Hi Sam, I'd like you to design our solar-electric field robot. It drives itself over vegetable beds and along orchard rows, looks at the plants with cameras and puts small doses of spray on the ones that need it. Growers can't find people for this work. We'll build ten a year, and the first few go straight to growers, so we have to be able to adjust and repair them on the farm. It's a premium machine: cost matters less than a working first season.

Customers' wheel tracks are 1.52 m centre to centre on beds and 1.75 m in orchards, and one machine has to do both. Orchard alleys leave 2.4 m between the foliage. Headlands are short, so keep it under 2 m long and let it shift to the next row without a turning circle. Plants 250 mm tall on a 1 m wide bed must pass underneath, and the spray must reach seedlings right across that bed. Growers will hang up to 100 kg of their own gear under it. With that on board it climbs 12 degrees, rolls over 50 mm clods and does at least 1.5 m/s on the flat. Empty, I want 285 kg. It should work 10 hours a day on a charge plus sun; reckon on 280 W for driving. Stay at 48 V, which suits our chargers.

In the orchard it needs a camera looking sideways into the trees at about 1.5 m, and its satellite antenna at least 2.8 m up. Branches will catch whatever stands up there, so allow for a 50 N pull. Electronics, drives and sensors live outdoors: IP65. People will be around it. It has to stop for someone standing or lying in its way, stay put on a slope without power, and still be movable when it's dead.

---

**What the rows ask for**

My weight list comes to about 324 kg empty. With 100 kg of payload and 15 litres of water I size everything for 440 kg, or 1,080 N a wheel. On 12 degrees the slope pulls with 440 × 9.81 × sin 12° = 897 N. Soil at an assumed 5 per cent rolling resistance adds 211 N. Over four wheels of 280 mm radius that is 78 N m each. An undriven wheel that meets a 50 mm clod needs 1,080 × 160/230 = 750 N at its axle. These two cases set the drives and the legs.

**Moving sideways without tearing the soil**

Skid steering scrubs the bed and can't shift sideways. Two steered wheels need a turning circle. So all four wheels are driven and steered. A wheelbase of 1,056 mm with 560 mm quad-bike tyres gives 1,616 mm over the wheels.

A motor in each hub would save shafts and gears. But its power, brake and encoder leads would cross the steering joint and limit its turning, and the motor itself would sit at mud height. I put the motor on top of the leg instead. A 20 mm shaft runs down inside the leg to a 16:32 bevel pair in the knuckle, and no cable crosses the steering axis.

The tyre's middle stands 133 mm outside the leg, so a steered wheel has to roll round the leg by 133/280 = 0.475 of the steering angle. With the drive shaft held still, the bevel pair turns it by 0.5. The crown wheel must lie on the inner side of the steering axis; on the outer side it would turn the wheel backwards. The remaining scrub is 7 mm per radian.

**Drive and steering torque**

The drive motor gives 4.3 N m. Through 10:1 and 2:1 that is 86 N m, or about 80 after losses, against the 78 needed. At 340 degrees a second the robot does 1.66 m/s. A spring-applied 8 N m brake on the motor shaft holds 160 N m at the wheel, where the slope alone asks 63.

The clod's 750 N on the 133 mm offset turns the leg with 100 N m. A 0.64 N m motor through 25:1 and 4:1 gives about 50 N m continuously and 100 at peak; its brake holds 130. The leg turns in two taper roller bearings. Clod and wheel load together bend it with about 280 N m at the lower bearing. There the steel is 40 mm outside and 26 inside: 54 MPa in S355.

**Two tracks from one frame**

The cheap way to change track is to turn each leg half round, so that the wheel stands inside. From legs 1,520 mm apart that gives 1,786 or 1,254 mm and misses the beds. So each corner sits on a 50 mm square arm that slides 133 mm in a 70 mm cross beam, on PTFE strips over peelable shims. Two M12 bolts lock it. Drawn out, wheel load and clod together put about 45 MPa of bending into the arm at the beam's mouth.

A slit clamp on the arm lets the body stand 50 mm higher or 10 mm lower, by a jack screw. Both settings are made by hand on firm ground, with the body jacked up and its rails resting on four steel stands that come with the robot. At the highest setting the tyres reach 650 mm below the rails, so the stands are 680 mm high; each is rated for 500 kg, more than the whole loaded robot. There are no springs: soft tyres and the twist of the frame follow the ground.

**Aiming at a seedling**

Two servos aim a valve and nozzle, with the pan axis 365 mm above the soil. Panning 60 degrees each way covers 2 × 365 × tan 60° = 1,264 mm at soil level. The crop camera stands on an 8 mm plate welded between the front beam and the cross member that carries the nozzle, so the two move together. Hose and leads hang in free loops between the hanger's cheeks.

**A mast among branches**

The mast is a 50 × 3 mm tube below and a 40 × 2 mm tube above. It leans inward by 10.5 degrees, which keeps its upper part inside the wheels' width. A 50 N pull at the end of the top arm puts up to 38 MPa into the upper tube just above the joint. The arm carries nothing yet.

**Power, and stopping for people**

Eight 12.8 V, 40 Ah modules hold 4.1 kWh, and the roof adds 418 W in full sun. Computers, sensors, cooler and held-open brakes take about 170 W on top of the 280 W for driving.

A laser scanner watches a level plane at about 680 mm, which passes over a person lying down. Four radars therefore watch the ground ahead, behind and to both sides. Four stop buttons and a radio stop act on the same safety relay. A key switch releases brakes from a cell of their own, so a dead robot can be towed.

**What ten a year does to the pieces**

Ten machines pay for no dies or moulds. The frame is sawn and welded 6061 tube. Covers are laser-cut 5052 sheet, bent or rolled, with curves in one direction only. Corner pieces are mostly turned or milled, and the leg's foot is bored after welding so that its bearing seats run true. Lamp pods, brake covers, mast head and sensor box are printed in PA12. The drive motors are bought as bare kits and get housings and shafts of our own. Steering motors, reducers, brakes, bevel gears, wheels, batteries, computers and safety sensors are bought complete.

**Wiring, building and repair**

The electronics box has a row of 25 glands in its front wall and another in its rear wall. Corners, mast, roof panels and aerials unplug outside it.

The frame comes first, then the four finished corners and the wheels. Floor, electronics, tank, batteries and sprayer follow, then end covers, deck, roof panels, side panels and last the mast. For repair the covers round a corner come off, and the whole corner is unplugged and drawn out of its beam. The roof panels lift off over tank, electronics and batteries.

**Check against the brief**

- Tracks: met, 1,520 to 1,786 mm.
- Alley: met, 2.15 m wide, and 2.26 m while a wheel swings round. The sensor box reaches 1.16 m left of the robot's middle, so with the wheels straight a path about 85 mm right of the alley's middle leaves 125 mm on each side.
- Length: met, 1.65 m, and 1.73 m with wheels swinging.
- Sideways shift: met, the legs turn without end.
- Plants: met, 285 mm under the tilt servo at full pan and the lowest setting, and 1.12 m between the knuckles on the narrow track with the wheels straight. Where tyres squash and sink over 35 mm, the body is raised.
- Spray width: met at soil level, 1.23 m at the lowest setting. A tall plant shields the one behind it.
- Payload: met, about 20 MPa in a cross member even with half the load at its middle, a fifth of what yields welded 6061.
- Slope: to be tested. Soil at 10 per cent asks 92 N m, above the continuous rating. Peak torque also puts 80 N m through a reducer rated at 50, which its supplier must confirm.
- Clods: to be tested; an undriven wheel uses all of the steering's peak torque at an even quarter of the weight. A slope or a hollow puts more on it, so the worst wheel load must be found and the steering motor or its gearing sized for it.
- Speed: met, 1.66 m/s.
- Mass: missed, about 324 kg against 285. Shafts, bevel pairs and gear cases are part of the price for keeping motors out of the mud. I find no cheap way to save 39 kg; would 324 do for the buyer?
- Ten hours: to be tested. It needs 4.5 kWh before pump, strobes and converter losses, which must be added up, so at least an hour's worth of full sun must come on top of the packs.
- 48 V: met, four 12.8 V modules in series.
- Tree camera and antenna: met, at 1.55 m and 3.14 m or higher.
- Branches: met in the tubes, 38 MPa at the joint and 27 at the foot, against some 100 even in a weld; the printed mast head and sensor box are to be tested.
- IP65: to be tested. The covers only shade; boxes, drives and sensors seal themselves.
- Stopping for people: to be tested, above all near the wheels, and missed just ahead of them: up to 0.6 m of ground before a tyre lies outside the front radar's 100 degrees, and as much behind the rear tyres in reverse. Each corner needs a radar of its own, its field still to be worked out, which adds weight and power.
- Holding without power: met, 160 N m against 63.
- Moving it dead: met, on the level with a rope at the front lugs. On a slope a rope can't hold it back once the brakes are released, so a rigid tow bar comes with each robot. It is pinned to both front lugs and hitched to the tractor before the key is turned. Uphill the two lugs share the pull of slope and soil, 897 + 211 = 1,108 N. The rear lugs lie behind a closed cover and take only lashings.
- Adjusting and repair on the farm: to be tested. What a corner weighs, and what carries it, must be settled first.
- Cost: not costed.

**Unseen ground and freed wheels**

The model that follows still lacks the corner radars. No robot goes to a grower without them; the weight only waits for an answer. Nor does one go without its tow bar and stands, which are loose kit, don't ride along and aren't drawn.

design.py (build123d, millimetres) builds the pieces and their assembly, and ends with product, the parts list, where each made piece names the folder of its shop programs. Its other words: bodies: what moves as one, the first standing still; joins: how the copies of a body hold; joints: a tree, each at 0 in the pose drawn; stops: copies that meet at the end of a range; couples: gears, screws, belts and cables; rolls: how it runs on the floor; cables: drawn only; order: each copy with the way it comes from, and how far; show: about six seconds of the product at work; along: threaded on before the wire is fixed; carries: the load of its use; yearly: how many are made in a year; spec: the ratings, loads, sizes and flows of such a product; drives: what moves each axis; tools: tool points with their payload. Part 1 of 6:

FILE: design.py
"""The solar-electric field robot, in its orchard version. +x points to the rear, -y is its left side."""

import math
from functools import cache

from build123d import *


# ---- Stance
WHEELBASE = 1056
LEG_SPAN = 1520  # between the steering axes, with the arms drawn out for the orchard
WHEEL_OFFSET = 133  # steering axis to the middle of the tyre
TRACK_TRAVEL = WHEEL_OFFSET  # with the arms pushed in the track is 1,520
LOWER, RAISE = 10, 50  # clearance setting; at its lowest the tyres steer 20 clear of the covers
TYRE_D, TYRE_W = 560, 194  # 22 x 8-10
TREAD_PITCHES, TREAD_DEPTH = 30, 8
BEAD_D, RIM_D, RIM_W = 254, 286, 172
STUD_CIRCLE = 156  # quad-bike pattern 4/156
LEG_X, LEG_Y, AXLE_Z = WHEELBASE / 2, LEG_SPAN / 2, TYRE_D / 2

# ---- Deck and solar laminates
DECK_T, DECK_R = 2, 3400
CROWN_X, CROWN_Z = 45, 1032
DECK_REAR = (762, 930)  # corners in plan
DECK_TIP = (-600, 980)
DECK_NOSE = (-725, 800)
FASCIA_T, FASCIA_ENDS, FASCIA_DEPTH = 3, (-580, 690), 30
RIB_T, RIB_ENDS, RIB_DEPTH = 3, (-680, 605), 45
TAIL_RIB_Y, TAIL_RIB_ENDS, TAIL_RIB_DEPTH = 474, (630, 756), 13  # under the deck's rear overhang
BAR, BAR_WALL, BAR_L, BAR_X = 25, 2, 1830, 320
CELL, CELL_PITCH, CELL_CORNER, CELL_COLUMNS = 124, 127, 11, 6
REAR_ROWS, FRONT_ROWS = 6, 5
LAMINATE_T, LAMINATE_W, LAMINATE_MARGIN = 2, 800, 12
SEAM_X, SEAM_GAP = -32, 8
ROOF_T, ROOF_X, EYELET_INSET = 1.5, (-692, 755), (40, 10)  # two panels carry the laminates and lift off for service
EDGE_SCREWS, EDGE_SCREW_PITCH, EDGE_SCREW_INSET = 8, 100, 7  # a row along each roof panel's rear edge; their tips show under the deck
OPENING_L, OPENING_BOW, OPENING_Y = 590, 10, [(30, 400), (446, 775)]  # in the deck, over electronics, tank and batteries
LEAD_AT = (50, -100)  # a laminate's leads, from the seam and from its middle
JUNCTION, ROOF_SOCKET_DROP = (28, 12), 24  # its junction box, and the roof panel's socket in the rib

# ---- Side panels
SKIN_T = 2
SIDE_Y, SIDE_FRONT_X = 933, -555
SIDE_CURVE_X, SIDE_R = 350, 690  # behind this the panel is rolled inward
SIDE_SILL = [(SIDE_FRONT_X, 655), (-470, 627), (-370, 603), (-250, 591), (0, 586), (240, 584), (350, 595), (480, 620), (600, 619), (711, 591), (790, 540), (818, 516)]
SIDE_TAIL = [(838, 548), (809, 637), (761, 713), (703, 787), (645, 847)]
SIDE_NOTCH = [(626, 890), (660, 935)]
SIDE_HORN_X = 715
SIDE_SCREW_X, SIDE_TOP_SCREW_Z, SIDE_FRONT_SCREW_Z = 130, 940, (700, 900)

# ---- Rear cover, lamp panel and front cover
COVER_TOP = (626, 830)
COVER_SLOPES, COVER_RADII, COVER_FLAT = (22, 46, 83), (150, 600), 4  # the flat lies between two passes through the rolls
COVER_KNEE = COVER_RADII[0] * math.radians(COVER_SLOPES[1] - COVER_SLOPES[0])  # down the face to the flat between the two curves
COVER_SIDE = [(845, 835), (828, 805), (791, 718), (741, 607), (705, 535), (680, 502), (630, 486)]
COVER_LOW_Z = 457
SLOTS, SLOT_FIRST, SLOT_PITCH, SLOT_W, SLOT_RISE = 8, 100, 39.5, 27, 28  # measured down the cover's face
SLOT_INNER, SLOT_OUTER, SLOT_RAKE = (46, 26), (671, 590), 25  # ends of the top slot and of the bottom slot
BAFFLE_T, BAFFLE_GAP = 1.5, 3
BAFFLE_TOP, BAFFLE_LOW, BAFFLE_W = COVER_KNEE + COVER_FLAT, 424, (735, 625)
COVER_SCREWS = [(0, 84), (0, 395), (690, 110), (-690, 110), (632, 330), (-632, 330)]  # y and distance down the face
PANEL_X, PANEL_Z, PANEL_HALF = 620, (826, 978), 580
HATCH_HALF, HATCH_Z, HATCH_SCREW_Y, HATCH_SCREW_Z = 475, (834, 962), 445, (850, 946)
WING_Y, WING_FLANGE, WING_PLAY = 500, 14, 0.45
LAMP_Y, STOP_Y, LAMP_Z = 639, 558, 887
LAMP_W, LAMP_H, LAMP_DEEP = 86, 30, 18
LAMP_SCREW_X, LAMP_EAR_R, LAMP_EAR_T = 48, 6, 4
POD_Y, POD_H, POD_DEEP, POD_WALL, POD_SCREW_RISE = (528, 696), 52, 32, 3, 37
FRONT_X, FRONT_Z, FRONT_RETURN = -700, (600, 945), 45
TOW_NOTCH = (130, 65, 30)  # ahead of each front lug: width, height over the eye, and corner radius
STAY_Z, STAY_FLANGE = (690, 905), 40
FILLER_AT, CHARGE_AT, PORT_THREAD = (-180, 890), (180, 860), 32  # y and z on the front cover
FRONT_STOP_Y, RELEASE_AT = 720, (270, 860)
SCANNER, SCANNER_HOLES, SCANNER_LEAD, SCANNER_BRACKET = (80, 95), (96, 30), 50, (20, 14, 60)
RADAR, RADAR_FLANGE, RADAR_HOLES, RADAR_DIP = (80, 50, 45), (116, 4), 100, 20  # its face looks so many degrees down
RADAR_X, RADAR_Z, RADAR_PLUG = 555, 495, (52, -14, 18)  # the front and rear ones look out under the covers, the other two under the sills

# ---- Antenna brackets
ANTENNA_X, ANTENNA_Y = -20, 905
FOOT_L, FOOT_W, FOOT_R, FOOT_Z, FOOT_H = 104, 50, 12, 1020, 55
FOOT_BOLTS, FOOT_POCKET = (80, 26), (56, 36, 11)
SAUCER_LOW, SAUCER_TOP, SAUCER_H = (140, 72), (220, 108), 27
PLATE_T, PLATE_D, EAR_X, EAR_D = 8, 124, 135, 44
WHITE_ROD, WHIP, STUB = (22, 300), (5, 305), (12, 155)  # diameter and height
MAST_SOCKETS = [(x, -850) for x in (60, 90, 120)]  # satellite antenna, Ethernet and 12 V unplug at the deck
AERIAL_HOLE, SOCKET_HOLE, SOCKET_BACK, SOCKET_PLUG = 22, 16.3, 14, 40  # an N plug passes the first
SUPPLY_SOCKET = 12  # the 12 V socket is a size smaller, so that its plug can't be swapped with the Ethernet one

# ---- Mast
MAST_LEAN = 10.5
MAST_BASE = (110, 64, 10)
MAST_DRAIN = 5  # in the base's inner edge; it lets out the rain that runs in between the sleeve's halves
LOWER_MAST, UPPER_MAST = (50, 3, 975), (40, 2, 1110)  # diameter, wall, length
SLEEVE_D, SLEEVE_GRIP, SLEEVE_WEB = 62, 58, 4
SLEEVE_GAP = 2  # between its two halves
MAST_BOLT_GAP = 32  # from the sleeve's web to each cross bolt
STAY_EYE = (-68, 18)  # from the sleeve's web
TOP_ARM, TOP_ARM_RISE = (30, 2, 640), 37
HEAD_GRIP, HEAD_WALL, HEAD_HUB = 70, 6, 30
DOME_D, DOME_H, DOME_REACH, DOME_DROP = 90, 50, 93, 8  # its seat lies so far beside and below the head's hub
MAST_LEAD, TIE_W, TIE_T = 4, 7.6, 1.2  # from the tube to the middle of its cable
LOWER_TIES, UPPER_TIES = (250, 620, 800), [1150 + 138 * k for k in range(6)]
BOX_L, BOX_W, BOX_H, BOX_WALL = 160, 165, 215, 3
BOX_Y, BOX_Z = -1160, 1450  # its outer face and its underside
BOX_LUG_Z, BOX_LUG_OUT, BOX_TOP_LUG = (55, 160), 16, (135, 18)
LENS_AT, WINDOW_AT, FLASH_AT = (8, 112), (50, 112), (-42, 92)
ROW_SENSOR_X, ROW_SENSOR_Y, ROW_TUBE, ROW_TUBE_Z, ROW_SCREW_Z = -669, -270, (50, 2, 350), 372, 20
ROW_BOLT_Z, BRACKET_T = (615, 705), 4
CRUSH_SLEEVE, ROD_SLEEVE, SLEEVE_PLAY = (12, 2.5, 50), (14, 2.5, 40), 0.2  # they take a bolt's pull across a tube

# ---- Frame, of welded 6061 tube
FRAME_Z, BEAM, BEAM_WALL, BEAM_HALF = 600, 70, 4.5, 552
FRAME_TOP, FRAME_MID = FRAME_Z + BEAM, FRAME_Z + BEAM / 2
TUBE, TUBE_WALL, TUBE_R = 40, 4, 3
RAIL_Y, MEMBER_X, OUTRIGGER_X = 465, 170, 210
PAYLOAD_Y = (-330, -200, 200, 330)  # M8 under both cross members
LUG_Y, LUG_T, LUG_BASE, LUG_REACH, LUG_HOLE = 170, 10, 60, 38, 28
LIFT_X = 275  # the lifting lugs stand on the rails, under the deck's outer openings
STRINGER, STRINGER_HALF = 50, OUTRIGGER_X + 25
POST_Y, POST_H, POST_TOP_Z, POST_SCREW_Z = 400, 305, 953, (715, 880)
CAP_T = 20
PAD_T, PAD_W, PAD_Y = 12, 40, (315, 545)
STOP_SCREW_Y, LOCK_BOLT_Y, LOCK_BOLT_L = 330, (480, 525), 35
ARM, ARM_WALL, ARM_L, STOP_SLOT_W, GUIDE_W = 50, 6, 400, 10, 8.2
STRIP_W, STRIP_L, STRIP_T, STRIP_MID, STRIP_LEAD = 40, 370, 4, 210, 30  # the ends are ramps of so many degrees
STRIP_SCREW_Z, STRIP_SCREW_SUNK, SUNK_HEAD = (-160, 0, 160), 0.8, 6.72  # ISO 10642 M3, set lightly, below the sliding face
SLIDE_PLAY = 0.2
SHIM_T = (BEAM - ARM) / 2 - BEAM_WALL - STRIP_T - SLIDE_PLAY  # peeled from 2.5 to suit the bore as it measures after welding
BLOCK_R, BLOCK_NECK, BLOCK_W, BLOCK_EAR, BLOCK_EAR_W, SLIT = 58, 67, 80, 78, 36, 3
CLAMP_PLAY = 0.2
CLAMP_SCREWS = [(69, -18), (69, 18)]
JACK_Y, JACK_BOSS, JACK_THREAD, JACK_L, JACK_POCKET = 56, 12, 25, 150, (19.5, 6.7)  # on the wheel's side, under the leg unit's centre of gravity
JACK_NUT_Z = 577  # a spanner on two jammed nuts turns the jack screw

# ---- Knuckle and wheel drive; places along the axle count outward from the steering axis
BEVEL_M, BEVEL_TEETH, BEVEL_FACE = 3, (16, 32), 18
KNUCKLE_D, KNUCKLE_HALF, KNUCKLE_PAD, KNUCKLE_PAD_W = 122, 52, 64, 104
CROWN_ROOM_D, CROWN_ROOM_END, AXLE_ROOM_D, PINION_ROOM_D = 101, -8, 76, 56
SNOUT_D, SNOUT_END = 68, 77
CAP_FLANGE, CAP_CIRCLE, CAP_SCREWS = 8, 112, 6
OIL_PLUG_Z, OIL_PLUG_TURNS = -25, (0, 270)  # filling up to the axle, and draining
CROWN_SEAT, CROWN_BACK, CROWN_FRONT, CROWN_SHIM, CROWN_KEY = 30, -44, 4, 2, 45
CAP_BEARING, OUTER_BEARING, HUB_START, HUB_FACE, HUB_KEY = CROWN_BACK - CROWN_SHIM, 52, 80, 112, 32
HUB_D, HUB_FLANGE, HUB_PILOT = 50, 12, 4
FOOT_D, FOOT_FLANGE, FOOT_CONE, LEG_FOOT_H, FOOT_PILOT, FOOT_CIRCLE = 104, 9, 84, 100, 72, 88
PINION_TOE, PINION_BACK, PINION_SHIM, PINION_SHANK, SHAFT_SPACER = 33, 54, 0.5, 25, 55
BALL_BEARINGS = {6003: (17, 35, 10), 6005: (25, 47, 12), 6204: (20, 47, 14), 6205: (25, 52, 15), 6305: (25, 62, 17)}
PINION_UPPER = PINION_BACK + BALL_BEARINGS[6305][2] + SHAFT_SPACER  # a 6305 carries the pinion, and a 6005 steadies its shank
PINION_NUT = PINION_UPPER + BALL_BEARINGS[6005][2]
COUPLING_Z, COUPLING_D, COUPLING_L, COUPLING_KEY = PINION_NUT + 11, 32, 68, 32
SHAFT_FOOT = COUPLING_Z + COUPLING_L / 2
SHAFT_D, SHAFT_TOP_Z, CARRIER_KEY = 20, 800, 22
AXLE_FLOAT = 0.2  # behind the bearing that doesn't locate the shaft

# ---- Leg and steering
LEG_D, LEG_BORE, LEG_SEAT_D, LEG_SPIGOT, LEG_SOCKET = 50, 26, 40, (42, 12), (35, 60)  # the socket is room for the coupling
LEG_Z = AXLE_Z + KNUCKLE_PAD + LEG_FOOT_H
HOUSING_D, HOUSING_Z, HOUSING_FLANGE_D, HOUSING_FLANGE_T, HOUSING_PILOT, HOUSING_CIRCLE = 90, 590, 138, 10, 80, 104
TAPER, LOWER_TAPER_Z, UPPER_TAPER_Z = (40, 68, 19), 602, 717  # ISO 355 32008
CASE_Z, CASE_H, CASE_FLOOR, CASE_WALL, CASE_R, LOBE_R = 731, 44, 8, 10, 99, 44
GEAR_M, GEAR_TEETH, PINION_TEETH, GEAR_FACE, GEAR_HUB = 2, 84, 21, 16, 9
GEAR_Z = UPPER_TAPER_Z + TAPER[2]
GEAR_TOP = GEAR_Z + GEAR_HUB + GEAR_FACE
ANGLE_RING, RING_PILOT_H, LEG_NUT_H = (62, 80, 2), 1.5, 11
LEG_NUT_Z = GEAR_TOP + RING_PILOT_H
CENTRES = GEAR_M * (GEAR_TEETH + PINION_TEETH) / 2
PINION_Z, PINION_FACE, PINION_HUB = 743, 20, 10
LID_T, LID_Z, LID_TAB = 10, CASE_Z + CASE_H, (250, 110)
LID_TOP = LID_Z + LID_T
GEARMOTOR_PILOT, GEARMOTOR_CIRCLE, GEARMOTOR_H, STEER_RATIO = 40, 52, 175, 25
GEARMOTOR_LEAD_Z, STEER_BRAKE_Z, GEARMOTOR_PLUG = 125, 155, 46  # the brake, at the motor's top end, holds 130 N m at the leg
READER_SCREWS, READER_LEAD_Y = [(-7, 52), (7, 52)], 78
DRIVER_X, DRIVER_SIZE, DRIVER_HOLES = -202, (94, 108, 30), (82, 96)

# ---- Drive motor
REDUCER_H, REDUCER_PILOT, REDUCER_CIRCLE, DRIVE_RATIO = 48, 60, 122, 10
MOTOR_Z = LID_TOP + REDUCER_H
MOTOR_D, MOTOR_H, MOTOR_FLOOR, MOTOR_PILOT, MOTOR_CIRCLE, BELL_CIRCLE, BELL_T = 133, 63, 12, 50, 70, 124, 10
STATOR_D, STATOR_BORE, STACK, STATOR_Z, ROTOR_BORE = 115, 87, 25, 21, 72
MOTOR_LEAD_Z, MOTOR_LEAD_TURN, MOTOR_FLAT, LEAD_TURN = 52, 135, 0.9, 225
BRAKE_Z = MOTOR_Z + MOTOR_H + BELL_T
BRAKE_D, BRAKE_H, BRAKE_CIRCLE = 94, 22, 85
ENCODER_D, ENCODER_H, ENCODER_CIRCLE, ENCODER_HUB = 44, 12, 54, 10
ENCODER_ROOM, ENCODER_GAP = (5, 8), 1  # for its disc, and the air above and below that
BRAKE_COVER_D, BRAKE_COVER_H, BRAKE_COVER_WALL = 104, 39, 2.5
BRAKE_COVER_FLANGE, BRAKE_COVER_CIRCLE = 4, 120
BELL_THREAD, BELL_DOWEL, BELL_DOWEL_TURN, BELL_BOSS = 12, (4, 12), 315, (45, 5)
ROTOR_SPRING, ROTOR_SPRING_T, SPRING_SHIM, RING_SLIDE = (29, 34.6, 1.7), 0.4, 0.3, 0.02  # a wave washer, 3.8 high when free, holds the rotor down on its lower bearing with 60 N
LEAD_BOX, LEAD_Z, LEAD_Y = (65, 52), (16, 25), 11.5  # a bay in the cover, with a gland each for brake and encoder

# ---- Equipment
RIVET_NUTS = {5: (7, 10, 1, 15.5, 5.5, 5.6), 6: (9, 13, 1.5, 18, 6.5, 7.2), 8: (11, 16, 1.5, 20.5, 8, 9)}  # hole, head, its height, length, thread length, neck bore
RIVET_HOLE, RIVET_HEAD = ({d: sizes[k] for d, sizes in RIVET_NUTS.items()} for k in (0, 2))
FLOOR_HALF, FLOOR_Z = (490, RAIL_Y + 15), FRAME_TOP + RIVET_HEAD[6]
FLOOR_TOP = FLOOR_Z + SKIN_T
FLOOR_SCREW_X = (-430, 0, 430)
FLOOR_TONGUE, TONGUE_SCREW_Y = (2 * LEG_X + 30, 300), 120  # screwed to the cross beams between the arms' ends
MODULE = (197, 165, 170)  # 12.8 V 40 Ah; four stand against each other
MODULE_X, MODULE_Y = MODULE[0] / 2, MODULE[1] / 2
BATTERY_Y, BATTERY_BOX, BATTERY_LIP = 680, (449, 344, 230), 30  # the lip keeps the lid flat on its gasket between the tie rods
LINER, MODULE_STOP_L = (390, 165, 10), 140
ROW_SHIFT = LINER[2] / 2
HOLD_DOWN = (2 * OUTRIGGER_X + 20, 60, 6)
GASKET_T, GASKET_SHUT, SEAL_T = 6, 4, 1  # foam, free and squeezed; a bonded seal
EBOX, EBOX_Y, EBOX_SCREW_Y, TRAY_PLATE = (440, 520, 160), 160, 240, (420, 500, 5)
LID_LIP, LID_PLAY, LID_SCREW_X = 26, 0.3, 150
COOLER, COOLER_HOLES, COOLER_PORT_X, COOLER_PORT = (240, 130, 70), (216, 106), 60, 70
GLAND_ROWS, GLAND_PITCH, GLANDS = (94, 128), 20, 25  # in a zigzag, which leaves a spanner room
LIGHT_LEAD = 5  # the thinnest cable that leaves the box; an M16 gland seals on 4.5 to 10
GLAND_Y = [(k - (GLANDS - 1) / 2) * GLAND_PITCH for k in range(GLANDS)]
GLAND_Z = [GLAND_ROWS[k % 2] for k in range(GLANDS)]
VENT_HOLE, VENT_THREAD, BATTERY_VENT_X, EBOX_VENT = 12.3, 10, 100, (0, 50)  # each sealed box breathes through a membrane in an upright wall
BOARD, BOARD_HOLES, BOARD_AT, BOARD_POST = (120, 80, 1.6), (110, 70), (-130, -42), 8
TANK, TANK_Y, STRAP_W, STRAP_FOOT = (430, 240, 160), -265, 25, 28
BREATHER_Z, LEVEL_X = FILLER_AT[1] + 50, 100  # the tank breathes above its filler, so a full tank shows there
PUMP_AT, PUMP_HOLES, REGULATOR_AT, REGULATOR_HOLES = (370, -265), (70, 80), (370, -40), (70, 50)
CHOPPER_AT, CHOPPER_HOLES, RELEASE_UNIT_AT, RELEASE_UNIT_HOLES, FLOOR_UNIT_H = (380, 200), (60, 170), (-380, 230), (70, 130), 50
CAMERA_X, CAMERA_CIRCLE, RING_CIRCLE, CAMERA_H = -370, 56, 110, 70
CAMERA_Z, CAMERA_PLATE_W, CAMERA_PLATE_T, CAMERA_OPENING = FRAME_TOP - 6, 100, 8, (136, 100, 10)  # the camera stands on the frame, through an opening in the floor
RING_Z = CAMERA_Z - CAMERA_PLATE_T
FLOOR_CABLE_HOLES = [(-275, EBOX_Y + GLAND_Y[0]), (-275, EBOX_Y + GLAND_Y[8]), (-130, -122)]  # valve lead, servo lead, hose
PAYLOAD_SOCKET = (300, EBOX_Y + GLAND_Y[23])
GIMBAL_Z, HANGER_W, HANGER_SPAN, HANGER_T, HANGER_CHIN, HANGER_SCREW_Y = 365, 160, 130, 5, 43, 55
SERVO, SERVO_HOLES, HORN, HORN_CIRCLE = (40, 45), 30, (20, 8), 14
YOKE_WEB_Y, YOKE_H, VALVE_SEAT = 24, 44, 22
NOZZLE_D, NOZZLE_FLATS, NOZZLE_L = 17, 15, 21
PAN_RANGE, TILT_RANGE = 60, 45  # each way; the jet sweeps 1,260 mm of the bed

UP = (Align.CENTER, Align.CENTER, Align.MIN)
DOWN = (Align.CENTER, Align.CENTER, Align.MAX)
CLEAR = {3: 3.4, 4: 4.5, 5: 5.5, 6: 6.6, 8: 9, 10: 11}  # ISO 273
PITCH = {3: 0.5, 4: 0.7, 5: 0.8, 6: 1, 8: 1.25, 10: 1.5, 12: 1.75, 16: 2}
KEYS = {5: (5, 3, 2.3), 6: (6, 3.5, 2.8), 8: (7, 4, 3.3)}  # DIN 6885 by width: height, depth in the shaft, depth in the hub
CLINCH_HOLE = 6.4  # for M5
FIT, PRESS, TIGHT = 0.05, 0.01, 0.04  # a pilot's clearance; the interference of a ball bearing's seat and of a taper bearing's


# ---- Sketches and features that many pieces share

def sin(angle):
    return math.sin(math.radians(angle))


def cos(angle):
    return math.cos(math.radians(angle))


def polar(radius, angle):
    return radius * cos(angle), radius * sin(angle)


def circle_of(diameter, count, start=0):
    return [polar(diameter / 2, start + 360 * k / count) for k in range(count)]


def corners_of(length, width):
    return [(a * length / 2, b * width / 2) for a in (-1, 1) for b in (-1, 1)]


def half_section(*corners, edge=0.5):
    """The half section of a round piece from (diameter, z) corners, with its outer edges chamfered."""
    points = [Vector(d / 2, z) for d, z in corners]
    turn = sum(a.cross(b).Z for a, b in zip(points, points[1:] + points[:1]))
    outline = []
    for a, b, c in zip(points[-1:] + points, points, points[1:] + points[:1]):
        into, out = b - a, c - b
        square = into.normalized().cross(out.normalized()).Z * math.copysign(1, turn) > 0.99
        if edge and square and b.X > 0 and min(into.length, out.length) > 2.1 * edge:
            outline += [b - into.normalized() * edge, b + out.normalized() * edge]
        else:
            outline.append(b)
    with BuildSketch(Plane.XZ) as section:
        Polygon(*(outline if turn > 0 else outline[::-1]), align=None)
    return section.sketch


def bent_section(plane, *corners, t, r):
    """The section of a sheet t thick, bent with the inside radius r; the corners lie on its middle line."""
    with BuildSketch(plane) as section:
        with BuildLine():
            FilletPolyline(*corners, radius=r + t / 2)
            offset(amount=t / 2, side=Side.BOTH, kind=Kind.ARC, closed=True)
        make_face()
        for end, before in ((corners[0], corners[1]), (corners[-1], corners[-2])):
            way = Vector(end) - Vector(before)
            with Locations(Location(end, math.degrees(math.atan2(way.Y, way.X)))):
                Rectangle(t, 1.1 * t, align=(Align.MIN, Align.CENTER), mode=Mode.SUBTRACT)
    return section.sketch


def drill(d, depth, *places, on=Plane.XY):
    """Holes into the piece that is being built, from the plane on."""
    with Locations(*[on.location * Pos(p) for p in places or [(0, 0)]]):
        Cylinder(d / 2, depth, align=DOWN, mode=Mode.SUBTRACT)


def tap(d, depth, *places, on=Plane.XY):
    """Blind tapped holes, drilled three pitches deeper than the thread."""
    drill(d, depth, *places, on=on)
    drill(round(d - PITCH[d] + 0.01, 1), depth + 3 * PITCH[d], *places, on=on)


def face_at(origin, normal):
    return Plane(origin=origin, z_dir=normal)


def shaft_keyway(d, width, length, z, turn=0):
    """A closed keyway in a shaft, so many degrees from its +x side, from z upward."""
    with BuildSketch(Plane.YZ.rotated((0, 0, turn)).offset(d / 2 - KEYS[width][1])) as seat:
        with Locations((0, z + length / 2)):
            SlotOverall(length, width, rotation=90)
    extrude(seat.sketch, amount=KEYS[width][0], mode=Mode.SUBTRACT)


def hub_keyway(d, width):
    Box(d / 2 + KEYS[width][2], width, 200, align=(Align.MIN, Align.CENTER, Align.CENTER), mode=Mode.SUBTRACT)


def box_section(width, height, wall, r=TUBE_R):
    with BuildSketch() as section:
        RectangleRounded(width, height, r)
        Rectangle(width - 2 * wall, height - 2 * wall, mode=Mode.SUBTRACT)
    return section.sketch


def ring(outside, inside):
    with BuildSketch() as section:
        Circle(outside / 2)
        Circle(inside / 2, mode=Mode.SUBTRACT)
    return section.sketch


def two_circles(big, small, apart):
    """A circle on the origin and a smaller one on -x, joined by their tangents."""
    lean = 90 + math.degrees(math.asin((big - small) / apart))
    a, b = Vector(polar(big, lean)), Vector(polar(small, lean)) - Vector(apart, 0)
    with BuildSketch() as outline:
        with BuildLine():
            ThreePointArc((a.X, -a.Y), (big, 0), a)
            Line(a, b)
            ThreePointArc(b, (-apart - small, 0), (b.X, -b.Y))
            Line((b.X, -b.Y), (a.X, -a.Y))
        make_face()
    return outline.sketch


def rolled(path, sweep_by, outline, cut_by, t):
    """A rolled sheet: the path swept straight, trimmed to the outline as seen along cut_by, and thickened behind its face."""
    window = [Solid.extrude(face, cut_by) for face in outline.faces()]
    faces = [face for edge in path for solid in window for face in (Face.extrude(edge, sweep_by) & solid or Compound([])).faces()]
    with BuildPart() as sheet:
        for face in faces:
            middle = face.position_at(0.5, 0.5)
            thicken(face, amount=t if face.normal_at(middle).dot(cut_by) > 0 else -t)
    return sheet.part


def tray(length, width, height, t=SKIN_T, r=SKIN_T):
    """A lid with four sides folded up; its open corners lie outside the gasket."""
    with BuildPart() as folded:
        for plane, span, run in ((Plane.XZ, length, width), (Plane.YZ, width, length)):
            half = span / 2 - t / 2
            extrude(bent_section(plane, (-half, height), (-half, t / 2), (half, t / 2), (half, height), t=t, r=r), amount=run / 2 - r - t - 1, both=True)
            with BuildSketch(plane):
                with Locations((-half, r + t + 1), (half, r + t + 1)):
                    Rectangle(t, height - r - t - 1, align=(Align.CENTER, Align.MIN))
            extrude(amount=run / 2 - t - 0.3, both=True)
    return folded.part


def trough(plane, span, height, run, t=SKIN_T):
    """The floor and two walls of a box; an end plate is welded tight into each end."""
    half = span / 2 - t / 2
    with BuildPart() as folded:
        extrude(bent_section(plane, (-half, height), (-half, t / 2), (half, t / 2), (half, height), t=t, r=t), amount=run / 2, both=True)
    return folded.part


def trough_end(span, height, t=SKIN_T):
    """z = 0 is its outer face, and y is up."""
    with BuildPart() as end:
        with BuildSketch() as outline:
            with Locations((0, t)):
                Rectangle(span - 2 * t, height - t, align=(Align.CENTER, Align.MIN))
            fillet(outline.vertices().group_by(Axis.Y)[0], t)
        extrude(amount=-t)
    return end.part


def involute(m, teeth, backlash, radius):
    """Half the angle of a 20 degree tooth at that radius."""
    base = m * teeth / 2 * cos(20)
    roll = math.acos(min(base / radius, 1))
    return math.degrees((math.pi / 2 - backlash / m) / teeth + math.tan(math.radians(20)) - math.radians(20) - math.tan(roll) + roll)


def spur_outline(m, teeth, backlash=0.1):
    tip, root = m * (teeth / 2 + 1), m * (teeth / 2 - 1.25)
    low = max(root + 0.1, m * teeth / 2 * cos(20))
    radii = (low, (low + tip) / 2, tip)
    with BuildSketch() as outline:
        with BuildLine():
            for k in range(teeth):
                at, step, foot = 360 * k / teeth, 360 / teeth, involute(m, teeth, backlash, low)
                rise, fall = ([polar(r, at + way * involute(m, teeth, backlash, r)) for r in radii] for way in (-1, 1))
                ThreePointArc(*rise)
                ThreePointArc(rise[-1], polar(tip, at), fall[-1])
                ThreePointArc(*fall)
                Polyline(fall[0], polar(root, at + foot), polar(root, at + step - foot), polar(low, at + step - foot))
        make_face()
    return outline.sketch


def bevel_tooth(teeth, mate):
    """A straight bevel tooth on +x, with the cone's apex on the origin."""
    cone, reach = math.degrees(math.atan2(teeth, mate)), BEVEL_M * math.hypot(teeth, mate) / 2
    like = teeth / cos(cone)
    pitch = BEVEL_M * like / 2
    radii = [pitch + BEVEL_M * h for h in (-1.6, -0.55, 0, 0.5, 1)]
    flank = [polar(r, involute(BEVEL_M, like, 0.2, r)) for r in radii]
    heel = [Rot(0, cone, 0) * Pos(u - pitch, v, reach) for u, v in flank + [(u, -v) for u, v in flank[::-1]]]
    return Solid.make_loft([Wire.make_polygon([p.position * size for p in heel]) for size in (1, 1 - BEVEL_FACE / reach)], ruled=True)


# ---- The lines of the body

def deck_z(x, below=0):
    return CROWN_Z - DECK_R + math.sqrt((DECK_R - below) ** 2 - (x - CROWN_X) ** 2)


def on_deck(x, y=0, below=0):
    """A place on the deck, or so far below its top, with z square to it."""
    return Pos(x, y, deck_z(x, below)) * Rot(0, math.degrees(math.asin((x - CROWN_X) / (DECK_R - below))), 0)


def deck_arc(start, end, below=0, y=0):
    return Edge.make_three_point_arc(*[(x, y, deck_z(x, below)) for x in (start, (start + end) / 2, end)])


def on_cover(y, down, behind=0):
    """A place on the rear cover, so far down its face and behind it, with z square to it."""
    top, knee, _ = COVER_SLOPES
    small, large = COVER_RADII
    upper, flat = top + math.degrees(min(down, COVER_KNEE) / small), min(max(down - COVER_KNEE, 0), COVER_FLAT)
    lower = knee + math.degrees(max(down - COVER_KNEE - COVER_FLAT, 0) / large)
    x = COVER_TOP[0] + small * (sin(upper) - sin(top)) + flat * cos(knee) + large * (sin(lower) - sin(knee))
    z = COVER_TOP[1] + small * (cos(upper) - cos(top)) - flat * sin(knee) + large * (cos(lower) - cos(knee))
    return Pos(x, y, z) * Rot(0, upper + lower - knee, 0) * Pos(0, 0, -behind)


def cover_z(down, behind=0):
    return on_cover(0, down, behind).position.Z


def cover_arc(y, behind, start, end):
    return Edge.make_three_point_arc(*[on_cover(y, down, behind).position for down in (start, (start + end) / 2, end)])


def cover_path(y):
    _, knee, low = COVER_SLOPES
    lower = COVER_KNEE + COVER_FLAT
    small, large = cover_arc(y, 0, 0, COVER_KNEE), cover_arc(y, 0, lower, lower + COVER_RADII[1] * math.radians(low - knee))
    return [small, Edge.make_line(small @ 1, large @ 0), large]


def on_side(x, z, inside=0):
    """A place on the left side panel, with z pointing outward."""
    turn = math.degrees(math.asin(max(x - SIDE_CURVE_X, 0) / SIDE_R))
    return Pos(x, -SIDE_Y + SIDE_R * (1 - cos(turn)), z) * Rot(0, 0, turn) * Rot(90, 0, 0) * Pos(0, 0, -inside)


WING_SCREW_X = PANEL_X - 24
WING_SLANT = math.degrees(math.asin((WING_SCREW_X - SIDE_CURVE_X) / SIDE_R))
SIDE_SCREWS = [(-SIDE_SCREW_X, FRAME_TOP - STRINGER / 2), (SIDE_SCREW_X, FRAME_TOP - STRINGER / 2), (ANTENNA_X, SIDE_TOP_SCREW_Z),
               *[(SIDE_FRONT_X + 25, z) for z in SIDE_FRONT_SCREW_Z], (WING_SCREW_X, SIDE_TOP_SCREW_Z)]
DECK_FLARE = math.degrees(math.atan2(DECK_TIP[1] - DECK_REAR[1], DECK_REAR[0] - DECK_TIP[0]))
AERIAL_HOLES = [(ANTENNA_X + a * EAR_X, b * ANTENNA_Y) for a in (-1, 1) for b in (-1, 1)]
ROOF_SOCKET = (SEAM_X, deck_z(SEAM_X, ROOF_SOCKET_DROP))
ROOF_Y = (LAMINATE_W + SEAM_GAP) / 2
BEAM_FACE = LEG_X - BEAM / 2
STAY_Y, DECK_RIB_Y = POST_Y - TUBE / 2 - RIVET_HEAD[6], POST_Y + TUBE / 2 + RIVET_HEAD[8]  # the faces that lie on the posts' rivet nuts
FLOOR_SCREWS = [(x, b * RAIL_Y) for x in FLOOR_SCREW_X for b in (-1, 1)]
TONGUE_SCREWS = corners_of(2 * LEG_X, 2 * TONGUE_SCREW_Y)
RADAR_SCREWS = [(way * RADAR_HOLES / 2, 0) for way in (-1, 1)]
MEMBER_SCREW_Y = [EBOX_Y - EBOX_SCREW_Y, EBOX_Y + EBOX_SCREW_Y, *[TANK_Y + b * (TANK[1] / 2 + STRAP_FOOT - 10) for b in (-1, 1)]]


# ---- Deck

def laminate_length(rows):
    return rows * CELL_PITCH + 2 * LAMINATE_MARGIN


def eyelets(rows):
    """The screw holes of a laminate, on the deck's top and from the laminate's middle."""
    half = laminate_length(rows) / 2
    holes = corners_of(2 * (half - EYELET_INSET[0]), LAMINATE_W - 2 * EYELET_INSET[1])
    if rows == REAR_ROWS:
        holes += [(half - EDGE_SCREW_INSET, (k - (EDGE_SCREWS - 1) / 2) * EDGE_SCREW_PITCH) for k in range(EDGE_SCREWS)]
    return [Pos(0, y, -DECK_R) * Rot(0, math.degrees(along / DECK_R), 0) * Pos(0, 0, DECK_R) for along, y in holes]


LAMINATE_SEATS = {rows: on_deck(SEAM_X + way * (SEAM_GAP + laminate_length(rows)) / 2) for rows, way in ((REAR_ROWS, 1), (FRONT_ROWS, -1))}
JUNCTIONS = {rows: on_deck(SEAM_X + way * LEAD_AT[0], LEAD_AT[1]) for rows, way in ((REAR_ROWS, 1), (FRONT_ROWS, -1))}  # on a roof panel
ROOF_HOLES = [seat * eyelet for rows, seat in LAMINATE_SEATS.items() for eyelet in eyelets(rows)]
ROOFS = [Pos(0, -ROOF_Y), Pos(0, ROOF_Y)]
ROOF_SEATS = [roof * hole for roof in ROOFS for hole in ROOF_HOLES]


def opening(length, width):
    """A service opening with bowed sides; the strips between the openings widen toward their ends."""
    with BuildSketch() as outline:
        with BuildLine():
            left, right = (ThreePointArc((-length / 2, way * (width / 2 - OPENING_BOW)), (0, way * width / 2), (length / 2, way * (width / 2 - OPENING_BOW))) for way in (-1, 1))
            Line(left @ 0, right @ 0)
            Line(left @ 1, right @ 1)
        make_face()
        fillet(outline.vertices(), 20)
    return outline.sketch


@cache
def make_deck():
    with BuildSketch(Plane.XY.offset(CROWN_Z + 10)) as plan:
        right = [DECK_REAR, DECK_TIP, DECK_NOSE]
        Polygon(*right, *[(x, -y) for x, y in right[::-1]], align=None)
        fillet(plan.vertices(), 12)
        with Locations((ANTENNA_X, -ANTENNA_Y), (ANTENNA_X, ANTENNA_Y)):
            RectangleRounded(FOOT_L + 3, FOOT_W + 3, FOOT_R + 1.5, mode=Mode.SUBTRACT)
        for inner, outer in OPENING_Y:
            with Locations(*[(0, way * (inner + outer) / 2) for way in (-1, 1)]):
                add(opening(OPENING_L, outer - inner), mode=Mode.SUBTRACT)
    with BuildPart() as deck:
        add(rolled([deck_arc(DECK_NOSE[0] - 10, DECK_REAR[0] + 10, y=-1000)], Vector(0, 2000, 0), plan.sketch, Vector(0, 0, -200), DECK_T))
        for d, holes in ((AERIAL_HOLE, AERIAL_HOLES), (SOCKET_HOLE, MAST_SOCKETS[:2]), (SUPPLY_SOCKET + 0.3, MAST_SOCKETS[2:])):
            for x, y in holes:
                drill(d, 5, on=Plane(on_deck(x, y) * Pos(0, 0, 1)))
        for seat in ROOF_SEATS:
            drill(CLINCH_HOLE, 5, on=Plane(seat * Pos(0, 0, 1)))
    return deck.part


@cache
def make_roof_panel():
    front, rear = ROOF_X
    with BuildSketch(Plane.XY.offset(CROWN_Z + 10)) as plan:
        with Locations(((front + rear) / 2, 0)):
            RectangleRounded(rear - front, LAMINATE_W, 8)
    with BuildPart() as panel:
        add(rolled([deck_arc(front - 10, rear + 10, -ROOF_T, -LAMINATE_W)], Vector(0, 2 * LAMINATE_W, 0), plan.sketch, Vector(0, 0, -200), ROOF_T))
        for hole in ROOF_HOLES:
            drill(CLEAR[6], 5, on=Plane(hole * Pos(0, 0, 3)))
        for junction in JUNCTIONS.values():
            drill(JUNCTION[0] + 4, 5, on=Plane(junction * Pos(0, 0, 3)))
    return panel.part


@cache
def make_deck_fascia():
    start, end = FASCIA_ENDS
    middle = (start + end) / 2
    with BuildPart() as fascia:
        with BuildSketch(Plane.XZ):
            with BuildLine():
                top = ThreePointArc(*[(x, deck_z(x, DECK_T + 0.1)) for x in (start, middle, end)])
                low = ThreePointArc((start, deck_z(start, 7)), (middle, deck_z(middle, FASCIA_DEPTH)), (end, deck_z(end, 7)))
                Line(top @ 0, low @ 0)
                Line(top @ 1, low @ 1)
            make_face()
        extrude(amount=FASCIA_T / 2, both=True)
    return fascia.part


@cache
def make_deck_rib():
    start, end = RIB_ENDS
    with BuildPart() as rib:
        with BuildSketch(Plane.XZ) as outline:
            with BuildLine():
                top, low = (ThreePointArc(*[(x, deck_z(x, below)) for x in (start, 0, end)]) for below in (DECK_T, RIB_DEPTH))
                Line(top @ 0, low @ 0)
                Line(top @ 1, low @ 1)
            make_face()
            with Locations((-LEG_X, POST_TOP_Z - 2), (LEG_X, POST_TOP_Z - 2)):
                RectangleRounded(TUBE + 10, 44, 8)
            for x in (-BAR_X, BAR_X):
                seat = on_deck(x, below=DECK_T + BAR / 2)
                with Locations(Location((seat.position.X, seat.position.Z + 1), -seat.orientation.Y)):
                    Rectangle(BAR + 0.4, BAR + 2.2, mode=Mode.SUBTRACT)
            with Locations((-LEG_X, POST_TOP_Z), (LEG_X, POST_TOP_Z)):
                Circle(CLEAR[8] / 2, mode=Mode.SUBTRACT)
            with Locations(ROOF_SOCKET):
                Circle(SOCKET_HOLE / 2, mode=Mode.SUBTRACT)
        extrude(amount=RIB_T / 2, both=True)
    return rib.part


@cache
def make_tail_rib():
    start, end = TAIL_RIB_ENDS
    with BuildPart() as rib:
        with BuildSketch(Plane.XZ) as outline:
            with BuildLine():
                top, low = (ThreePointArc(*[(x, deck_z(x, below)) for x in (start, (start + end) / 2, end)]) for below in (DECK_T, TAIL_RIB_DEPTH))
                Line(top @ 0, low @ 0)
                Line(top @ 1, low @ 1)
            make_face()
            fillet(outline.vertices().sort_by(Axis.Y)[0], 6)
        extrude(amount=RIB_T / 2, both=True)
    return rib.part


@cache
def make_deck_bar():
    with BuildPart() as bar:
        extrude(box_section(BAR, BAR, BAR_WALL, 2), amount=BAR_L / 2, both=True)
    return bar.part


def laminate(rows, cells):
    """A flexible solar laminate as it lies on its roof panel, about its middle: the backing, or the cells on it."""
    half, lift = laminate_length(rows) / 2, ROOF_T + LAMINATE_T + (0.3 if cells else 0)
    with BuildSketch(Plane.XY.offset(10)) as plan:
        if cells:
            with GridLocations(CELL_PITCH, CELL_PITCH, rows, CELL_COLUMNS):
                Rectangle(CELL, CELL)
            chamfer(plan.vertices(), CELL_CORNER)
        else:
            RectangleRounded(2 * half - 1, LAMINATE_W, 8)
    arc = Edge.make_three_point_arc(*[(x, -LAMINATE_W, math.sqrt((DECK_R + lift) ** 2 - x * x) - DECK_R) for x in (-half, 0, half)])
    with BuildPart() as layer:
        add(rolled([arc], Vector(0, 2 * LAMINATE_W, 0), plan.sketch, Vector(0, 0, -60), 0.3 if cells else LAMINATE_T))
        if not cells:
            for eyelet in eyelets(rows):
                drill(CLEAR[6], 5, on=Plane(eyelet * Pos(0, 0, 5)))
            with Locations(LAMINATE_SEATS[rows].inverse() * JUNCTIONS[rows] * Pos(0, 0, -JUNCTION[1])):
                Cylinder(JUNCTION[0] / 2, JUNCTION[1] + ROOF_T + 1, align=UP)  # keeps the leads off the roof panel's edge
    return layer.part


@cache
def make_rear_laminate():
    return laminate(REAR_ROWS, False)


@cache
def make_rear_cells():
    return laminate(REAR_ROWS, True)


@cache
def make_front_laminate():
    return laminate(FRONT_ROWS, False)


@cache
def make_front_cells():
    return laminate(FRONT_ROWS, True)


# ---- Covers

@cache
def make_left_side_panel():
    top = [(x, deck_z(x, DECK_T + 3)) for x in (SIDE_HORN_X, 0, SIDE_FRONT_X)]
    with BuildSketch(Plane.XZ.offset(SIDE_Y + 10)) as outline:
        with BuildLine():
            sill, tail = Spline(*SIDE_SILL), Spline(*SIDE_TAIL)
            Spline(sill @ 1, tail @ 0, tangents=(sill % 1, tail % 0))
            notch = Spline(tail @ 1, *SIDE_NOTCH, (SIDE_HORN_X, top[0][1] - 6), tangents=(tail % 1, (1, 0.2)))
            Line(notch @ 1, top[0])
            ThreePointArc(*top)
            Line(top[-1], sill @ 0)
        make_face()
    plan = [on_side(x, 400).position for x in (SIDE_FRONT_X - 10, SIDE_CURVE_X, 600, 860)]
    with BuildPart() as panel:
        add(rolled([Edge.make_line(*plan[:2]), Edge.make_three_point_arc(*plan[1:])], Vector(0, 0, 700), outline.sketch, Vector(0, 400, 0), SKIN_T))
        for x, z in SIDE_SCREWS:
            drill(CLEAR[6], 5, on=Plane(on_side(x, z, -1)))
    return panel.part


@cache
def make_right_side_panel():
    return mirror(make_left_side_panel(), Plane.XZ)


@cache
def make_rear_cover():
    with BuildSketch(Plane.YZ.offset(900)) as outline:
        with BuildLine():
            for way in (-1, 1):
                Spline(*[(way * y, z) for y, z in COVER_SIDE])
            (top_y, top_z), (low_y, low_z) = COVER_SIDE[0], COVER_SIDE[-1]
            Line((-top_y, top_z), (top_y, top_z))
            ThreePointArc((-low_y, low_z), (0, COVER_LOW_Z), (low_y, low_z))
        make_face()
        for k in range(SLOTS):
            down, share = SLOT_FIRST + k * SLOT_PITCH, k / (SLOTS - 1)
            inner, outer = (a + (b - a) * share for a, b in (SLOT_INNER, SLOT_OUTER))
            for way in (-1, 1):
                with BuildLine():
                    upper, lower = (ThreePointArc(*[(way * y, cover_z(down + below - SLOT_RISE * (y / outer) ** 2)) for y in (start, end / 2, end)])
                                    for below, start, end in ((0, inner, outer), (SLOT_W, inner - 2, outer - SLOT_RAKE)))
                    Line(upper @ 0, lower @ 0)
                    Line(upper @ 1, lower @ 1)
                make_face(mode=Mode.SUBTRACT)
    with BuildPart() as cover:
        add(rolled(cover_path(-900), Vector(0, 1800, 0), outline.sketch, Vector(-400, 0, 0), SKIN_T))
        for y, down in COVER_SCREWS:
            drill(CLEAR[5], 5, on=Plane(on_cover(y, down, -1)))
    return cover.part


@cache
def make_rear_baffle():
    """Stands behind the cover's slots: air passes, and sunlight doesn't reach the crop camera."""
    behind, (wide, narrow) = SKIN_T + BAFFLE_GAP, BAFFLE_W
    top, low, corner = (cover_z(down, behind) for down in (BAFFLE_TOP, BAFFLE_LOW, BAFFLE_LOW - SLOT_RISE))
    with BuildSketch(Plane.YZ.offset(900)) as outline:
        with BuildLine():
            Polyline((-narrow, corner), (-wide, top), (wide, top), (narrow, corner))
            ThreePointArc((narrow, corner), (0, low), (-narrow, corner))
        make_face()
    with BuildPart() as baffle:
        add(rolled([cover_arc(-900, behind, BAFFLE_TOP, BAFFLE_LOW + 10)], Vector(0, 1800, 0), outline.sketch, Vector(-400, 0, 0), BAFFLE_T))
        for y, down in COVER_SCREWS:
            drill(CLINCH_HOLE, 5, on=Plane(on_cover(y, down, behind - 1)))
    return baffle.part


@cache
def make_rear_rib():
    behind, front, back = SKIN_T + BAFFLE_GAP + BAFFLE_T, LEG_X - TUBE / 2, PANEL_X - SKIN_T
    edge = Plane.XZ.to_local_coords(cover_arc(0, behind, BAFFLE_TOP + 5, BAFFLE_LOW - 40))
    start, end, ledge = edge @ 0, edge @ 1, PANEL_Z[0] - 14
    with BuildPart() as rib:
        with BuildSketch(Plane.XZ):
            with BuildLine():
                add(edge)
                Polyline(end, end - Vector(30, 0), (back + 60, FRAME_TOP + 20), (front, FRAME_TOP + 20), (front, POST_SCREW_Z[1] + 25),
                         (back - 40, PANEL_Z[1] - 25), (back, PANEL_Z[1] - 25), (back, ledge), start)
            make_face()
            with Locations(*[(LEG_X, z) for z in POST_SCREW_Z]):
                Circle(CLEAR[6] / 2, mode=Mode.SUBTRACT)
            with Locations((back - 10, FRAME_TOP + 90)):
                Circle(38, mode=Mode.SUBTRACT)
        extrude(amount=RIB_T / 2, both=True)
    return rib.part


POD_SCREWS = [(STOP_Y, LAMP_Z + way * POD_SCREW_RISE) for way in (-1, 1)]
HATCH_SCREWS = [(way * HATCH_SCREW_Y, z) for way in (-1, 1) for z in HATCH_SCREW_Z]
HATCH_MID = sum(HATCH_Z) / 2


@cache
def make_lamp_panel():
    with BuildPart() as panel:
        with BuildSketch(Plane.YZ):
            with Locations((0, sum(PANEL_Z) / 2)):
                RectangleRounded(2 * PANEL_HALF, PANEL_Z[1] - PANEL_Z[0], 4)
            with Locations((0, HATCH_MID)):
                RectangleRounded(2 * STAY_Y - 60, HATCH_Z[1] - HATCH_Z[0] - 24, 10, mode=Mode.SUBTRACT)
            with Locations(*HATCH_SCREWS, *[(way * y, z) for y, z in POD_SCREWS for way in (-1, 1)]):
                Circle(CLINCH_HOLE / 2, mode=Mode.SUBTRACT)
            with Locations((-STOP_Y, LAMP_Z), (STOP_Y, LAMP_Z)):
                Circle(18, mode=Mode.SUBTRACT)
        extrude(amount=-SKIN_T)
    return panel.part


@cache
def make_hatch():
    with BuildPart() as hatch:
        with BuildSketch(Plane.YZ):
            with Locations((0, HATCH_MID)):
                RectangleRounded(2 * HATCH_HALF, HATCH_Z[1] - HATCH_Z[0], 25)
                Circle(22.3 / 2, mode=Mode.SUBTRACT)
            with Locations(*HATCH_SCREWS):
                Circle(CLEAR[5] / 2, mode=Mode.SUBTRACT)
        extrude(amount=SKIN_T)
    return hatch.part


@cache
def make_left_wing():
    seat = on_side(WING_SCREW_X, 0, SKIN_T * 1.5 + WING_PLAY).position
    along, x = Vector(cos(WING_SLANT), sin(WING_SLANT)), PANEL_X + SKIN_T / 2
    knee, end = seat + along * ((x - seat.X) / along.X), seat - along * WING_FLANGE
    with BuildPart() as wing:
        extrude(bent_section(Plane.XY.offset(HATCH_Z[0]), (x, -WING_Y), knee, end, t=SKIN_T, r=SKIN_T), amount=PANEL_Z[1] - HATCH_Z[0], dir=(0, 0, 1))
        face = Plane.YZ.offset(PANEL_X + SKIN_T)
        drill(CLEAR[5], SKIN_T, *[(-y, z) for y, z in POD_SCREWS], on=face)
        drill(36, SKIN_T, (-STOP_Y, LAMP_Z), on=face)
        drill(12, SKIN_T, (-LAMP_Y, LAMP_Z), on=face)
        drill(CLINCH_HOLE, 5, on=Plane(on_side(WING_SCREW_X, SIDE_TOP_SCREW_Z, 1)))
    return wing.part


@cache
def make_right_wing():
    return mirror(make_left_wing(), Plane.XZ)


@cache
def make_lamp_pod():
    """Carries a lamp and a stop button; x runs outward from the button, z to the rear."""
    length, lamp = POD_Y[1] - POD_Y[0], LAMP_Y - STOP_Y
    with BuildPart() as pod:
        with BuildSketch():
            with Locations((sum(POD_Y) / 2 - STOP_Y, 0)):
                RectangleRounded(length, POD_H, 14)
        extrude(amount=POD_DEEP)
        fillet(pod.edges().group_by(Axis.Z)[-1], 3)
        with BuildSketch():
            SlotCenterToCenter(2 * POD_SCREW_RISE, 16, rotation=90)
        extrude(amount=4)
        with BuildSketch():
            with Locations((sum(POD_Y) / 2 - STOP_Y, 0)):
                RectangleRounded(length - 2 * POD_WALL, POD_H - 2 * POD_WALL, 11)
        extrude(amount=POD_DEEP - POD_WALL, mode=Mode.SUBTRACT)
        face = Plane.XY.offset(POD_DEEP)
        drill(22.5, POD_WALL, on=face)
        drill(8, POD_WALL, (lamp, 0), on=face)
        drill(CLEAR[3], POD_WALL, (lamp - LAMP_SCREW_X, 0), (lamp + LAMP_SCREW_X, 0), on=face)
        drill(CLEAR[5], 4, (0, -POD_SCREW_RISE), (0, POD_SCREW_RISE), on=Plane.XY.offset(4))
    return pod.part


FRONT_SCREWS = [(way * (STAY_Y - 24), z) for way in (-1, 1) for z in POST_SCREW_Z]
FRONT_STOPS = [(way * FRONT_STOP_Y, LAMP_Z) for way in (-1, 1)]
SCANNER_SCREWS = [(y, FRAME_MID + z) for y, z in corners_of(*SCANNER_HOLES)]

@cache
def make_front_cover():
    x, y, knee = FRONT_X + SKIN_T / 2, SIDE_Y - 1.5 * SKIN_T, SIDE_FRONT_X + 2
    right = [(x, y - (knee - x)), (knee, y), (knee + FRONT_RETURN, y)]
    with BuildPart() as cover:
        extrude(bent_section(Plane.XY.offset(FRONT_Z[0] + 55), *[(a, -b) for a, b in right[::-1]], *right, t=SKIN_T, r=SKIN_T), amount=FRONT_Z[1] - FRONT_Z[0] - 55, dir=(0, 0, 1))
        with BuildSketch(Plane.YZ.offset(FRONT_X)):
            with Locations((0, FRONT_Z[0] + 30)):
                Trapezoid(2 * right[0][1] - 20, 60, 45, rotation=180)
        extrude(amount=SKIN_T)
        face = Plane.YZ.offset(FRONT_X + SKIN_T)
        with BuildSketch(face):
            with Locations((-LUG_Y, FRAME_MID), (LUG_Y, FRAME_MID)):
                RectangleRounded(TOW_NOTCH[0], 2 * TOW_NOTCH[1], TOW_NOTCH[2])
        extrude(amount=-SKIN_T, mode=Mode.SUBTRACT)
        drill(CLEAR[5], SKIN_T, *FRONT_SCREWS, *SCANNER_SCREWS, on=face)
        drill(14, SKIN_T, (0, FRAME_MID + SCANNER_LEAD), on=face)
        drill(22.3, SKIN_T, *FRONT_STOPS, RELEASE_AT, on=face)
        drill(PORT_THREAD + 0.5, SKIN_T, FILLER_AT, CHARGE_AT, on=face)
        for way in (-1, 1):
            for z in SIDE_FRONT_SCREW_Z:
                drill(CLINCH_HOLE, 4, on=face_at((SIDE_FRONT_X + 25, way * (SIDE_Y - 1), z), (0, way, 0)))
    return cover.part


@cache
def make_front_stay():
    """Runs from a deck post to the front cover; the origin is on the post's face, midway between its screws."""
    reach, rise = FRONT_X + SKIN_T + LEG_X, (POST_SCREW_Z[1] - POST_SCREW_Z[0]) / 2
    with BuildPart() as stay:
        extrude(bent_section(Plane.XY, (TUBE / 2, RIB_T / 2), (reach + RIB_T / 2, RIB_T / 2), (reach + RIB_T / 2, STAY_FLANGE), t=RIB_T, r=RIB_T + 1), amount=(STAY_Z[1] - STAY_Z[0]) / 2, both=True)
        drill(CLEAR[6], RIB_T, (0, -rise), (0, rise), on=Plane.XZ)
        drill(110, RIB_T, (reach / 2, 0), on=Plane.XZ)
        drill(CLINCH_HOLE, RIB_T, (24, -rise), (24, rise), on=Plane.YZ.offset(reach + RIB_T))
    return stay.part


# ---- Antenna brackets and mast

@cache
def make_antenna_foot():
    with BuildPart() as foot:
        with BuildSketch():
            RectangleRounded(FOOT_L, FOOT_W, FOOT_R)
        extrude(amount=FOOT_H)
        drill(CLEAR[8], FOOT_H, *corners_of(*FOOT_BOLTS), on=Plane.XY.offset(FOOT_H))
        with BuildSketch(Plane.XY.offset(FOOT_H)):
            RectangleRounded(*FOOT_POCKET)
        extrude(amount=-(FOOT_H - 10), mode=Mode.SUBTRACT)
    return foot.part


@cache
def make_antenna_saucer():
    with BuildPart() as saucer:
        for wall, low, mode in ((0, 0, Mode.ADD), (12, 4, Mode.SUBTRACT)):
            for (length, width), z in ((SAUCER_LOW, low), (SAUCER_TOP, SAUCER_H)):
                with BuildSketch(Plane.XY.offset(z)):
                    Ellipse(length / 2 - wall, width / 2 - wall / 2)
            loft(ruled=True, mode=mode)
        with BuildSketch():
            RectangleRounded(FOOT_L + 1, FOOT_W + 1, FOOT_R + 0.5)
        extrude(amount=SAUCER_H, mode=Mode.SUBTRACT)
    return saucer.part


@cache
def make_antenna_plate():
    with BuildPart() as plate:
        with BuildSketch():
            with PolarLocations(0, 2):
                add(two_circles(PLATE_D / 2, EAR_D / 2, EAR_X))
        extrude(amount=PLATE_T)
        top = Plane.XY.offset(PLATE_T)
        drill(CLEAR[8], PLATE_T, *corners_of(*FOOT_BOLTS), on=top)
        drill(16.5, PLATE_T, (-EAR_X, 0), (EAR_X, 0), on=top)  # N bulkhead
    return plate.part


@cache
def make_mast_base():
    with BuildPart() as base:
        with BuildSketch():
            RectangleRounded(*MAST_BASE[:2], FOOT_R)
        extrude(amount=MAST_BASE[2])
        top = Plane.XY.offset(MAST_BASE[2])
        drill(CLEAR[8], MAST_BASE[2], *corners_of(*FOOT_BOLTS), on=top)
        drill(20, MAST_BASE[2], on=top)  # vents the tube
        drill(MAST_DRAIN, MAST_BASE[1] / 2, on=face_at((0, MAST_BASE[1] / 2, MAST_BASE[2] / 2), (0, 1, 0)))
    return base.part


MAST = Pos(ANTENNA_X, -ANTENNA_Y, FOOT_Z + FOOT_H + PLATE_T + MAST_BASE[2]) * Rot(-MAST_LEAN, 0, 0)
SLEEVE_MID = LOWER_MAST[2] + SLEEVE_WEB / 2
MAST_TOP = LOWER_MAST[2] + SLEEVE_WEB + UPPER_MAST[2]
BOX_BOLTS = [round((BOX_Z + z - MAST.position.Z) / cos(MAST_LEAN)) for z in BOX_LUG_Z]  # along the mast
ARM_TURN = MAST_LEAN + TOP_ARM_RISE - 90


def on_mast(y, along):
    """(y, z) of a point that is given from the mast's foot."""
    p = (MAST * Pos(0, y, along)).position
    return Vector(p.Y, p.Z)


def cross_holes(d, across, *heights):
    drill(d, across, *[(0, z) for z in heights], on=Plane.YZ.offset(across / 2))


@cache
def make_lower_mast():
    d, wall, length = LOWER_MAST
    with BuildPart() as tube:
        extrude(ring(d, d - 2 * wall).moved(Pos(0, 0, -d)), amount=length + d)
        split(bisect_by=Plane(Rot(MAST_LEAN, 0, 0)))
        cross_holes(CRUSH_SLEEVE[0] + SLEEVE_PLAY, d, *BOX_BOLTS)
        cross_holes(CLEAR[6], d, SLEEVE_MID - MAST_BOLT_GAP)
    return tube.part


def plain_tube(d, wall, length):
    with BuildPart() as tube:
        extrude(ring(d, d - 2 * wall), amount=length)
    return tube.part


@cache
def make_crush_sleeve():
    return plain_tube(*CRUSH_SLEEVE)
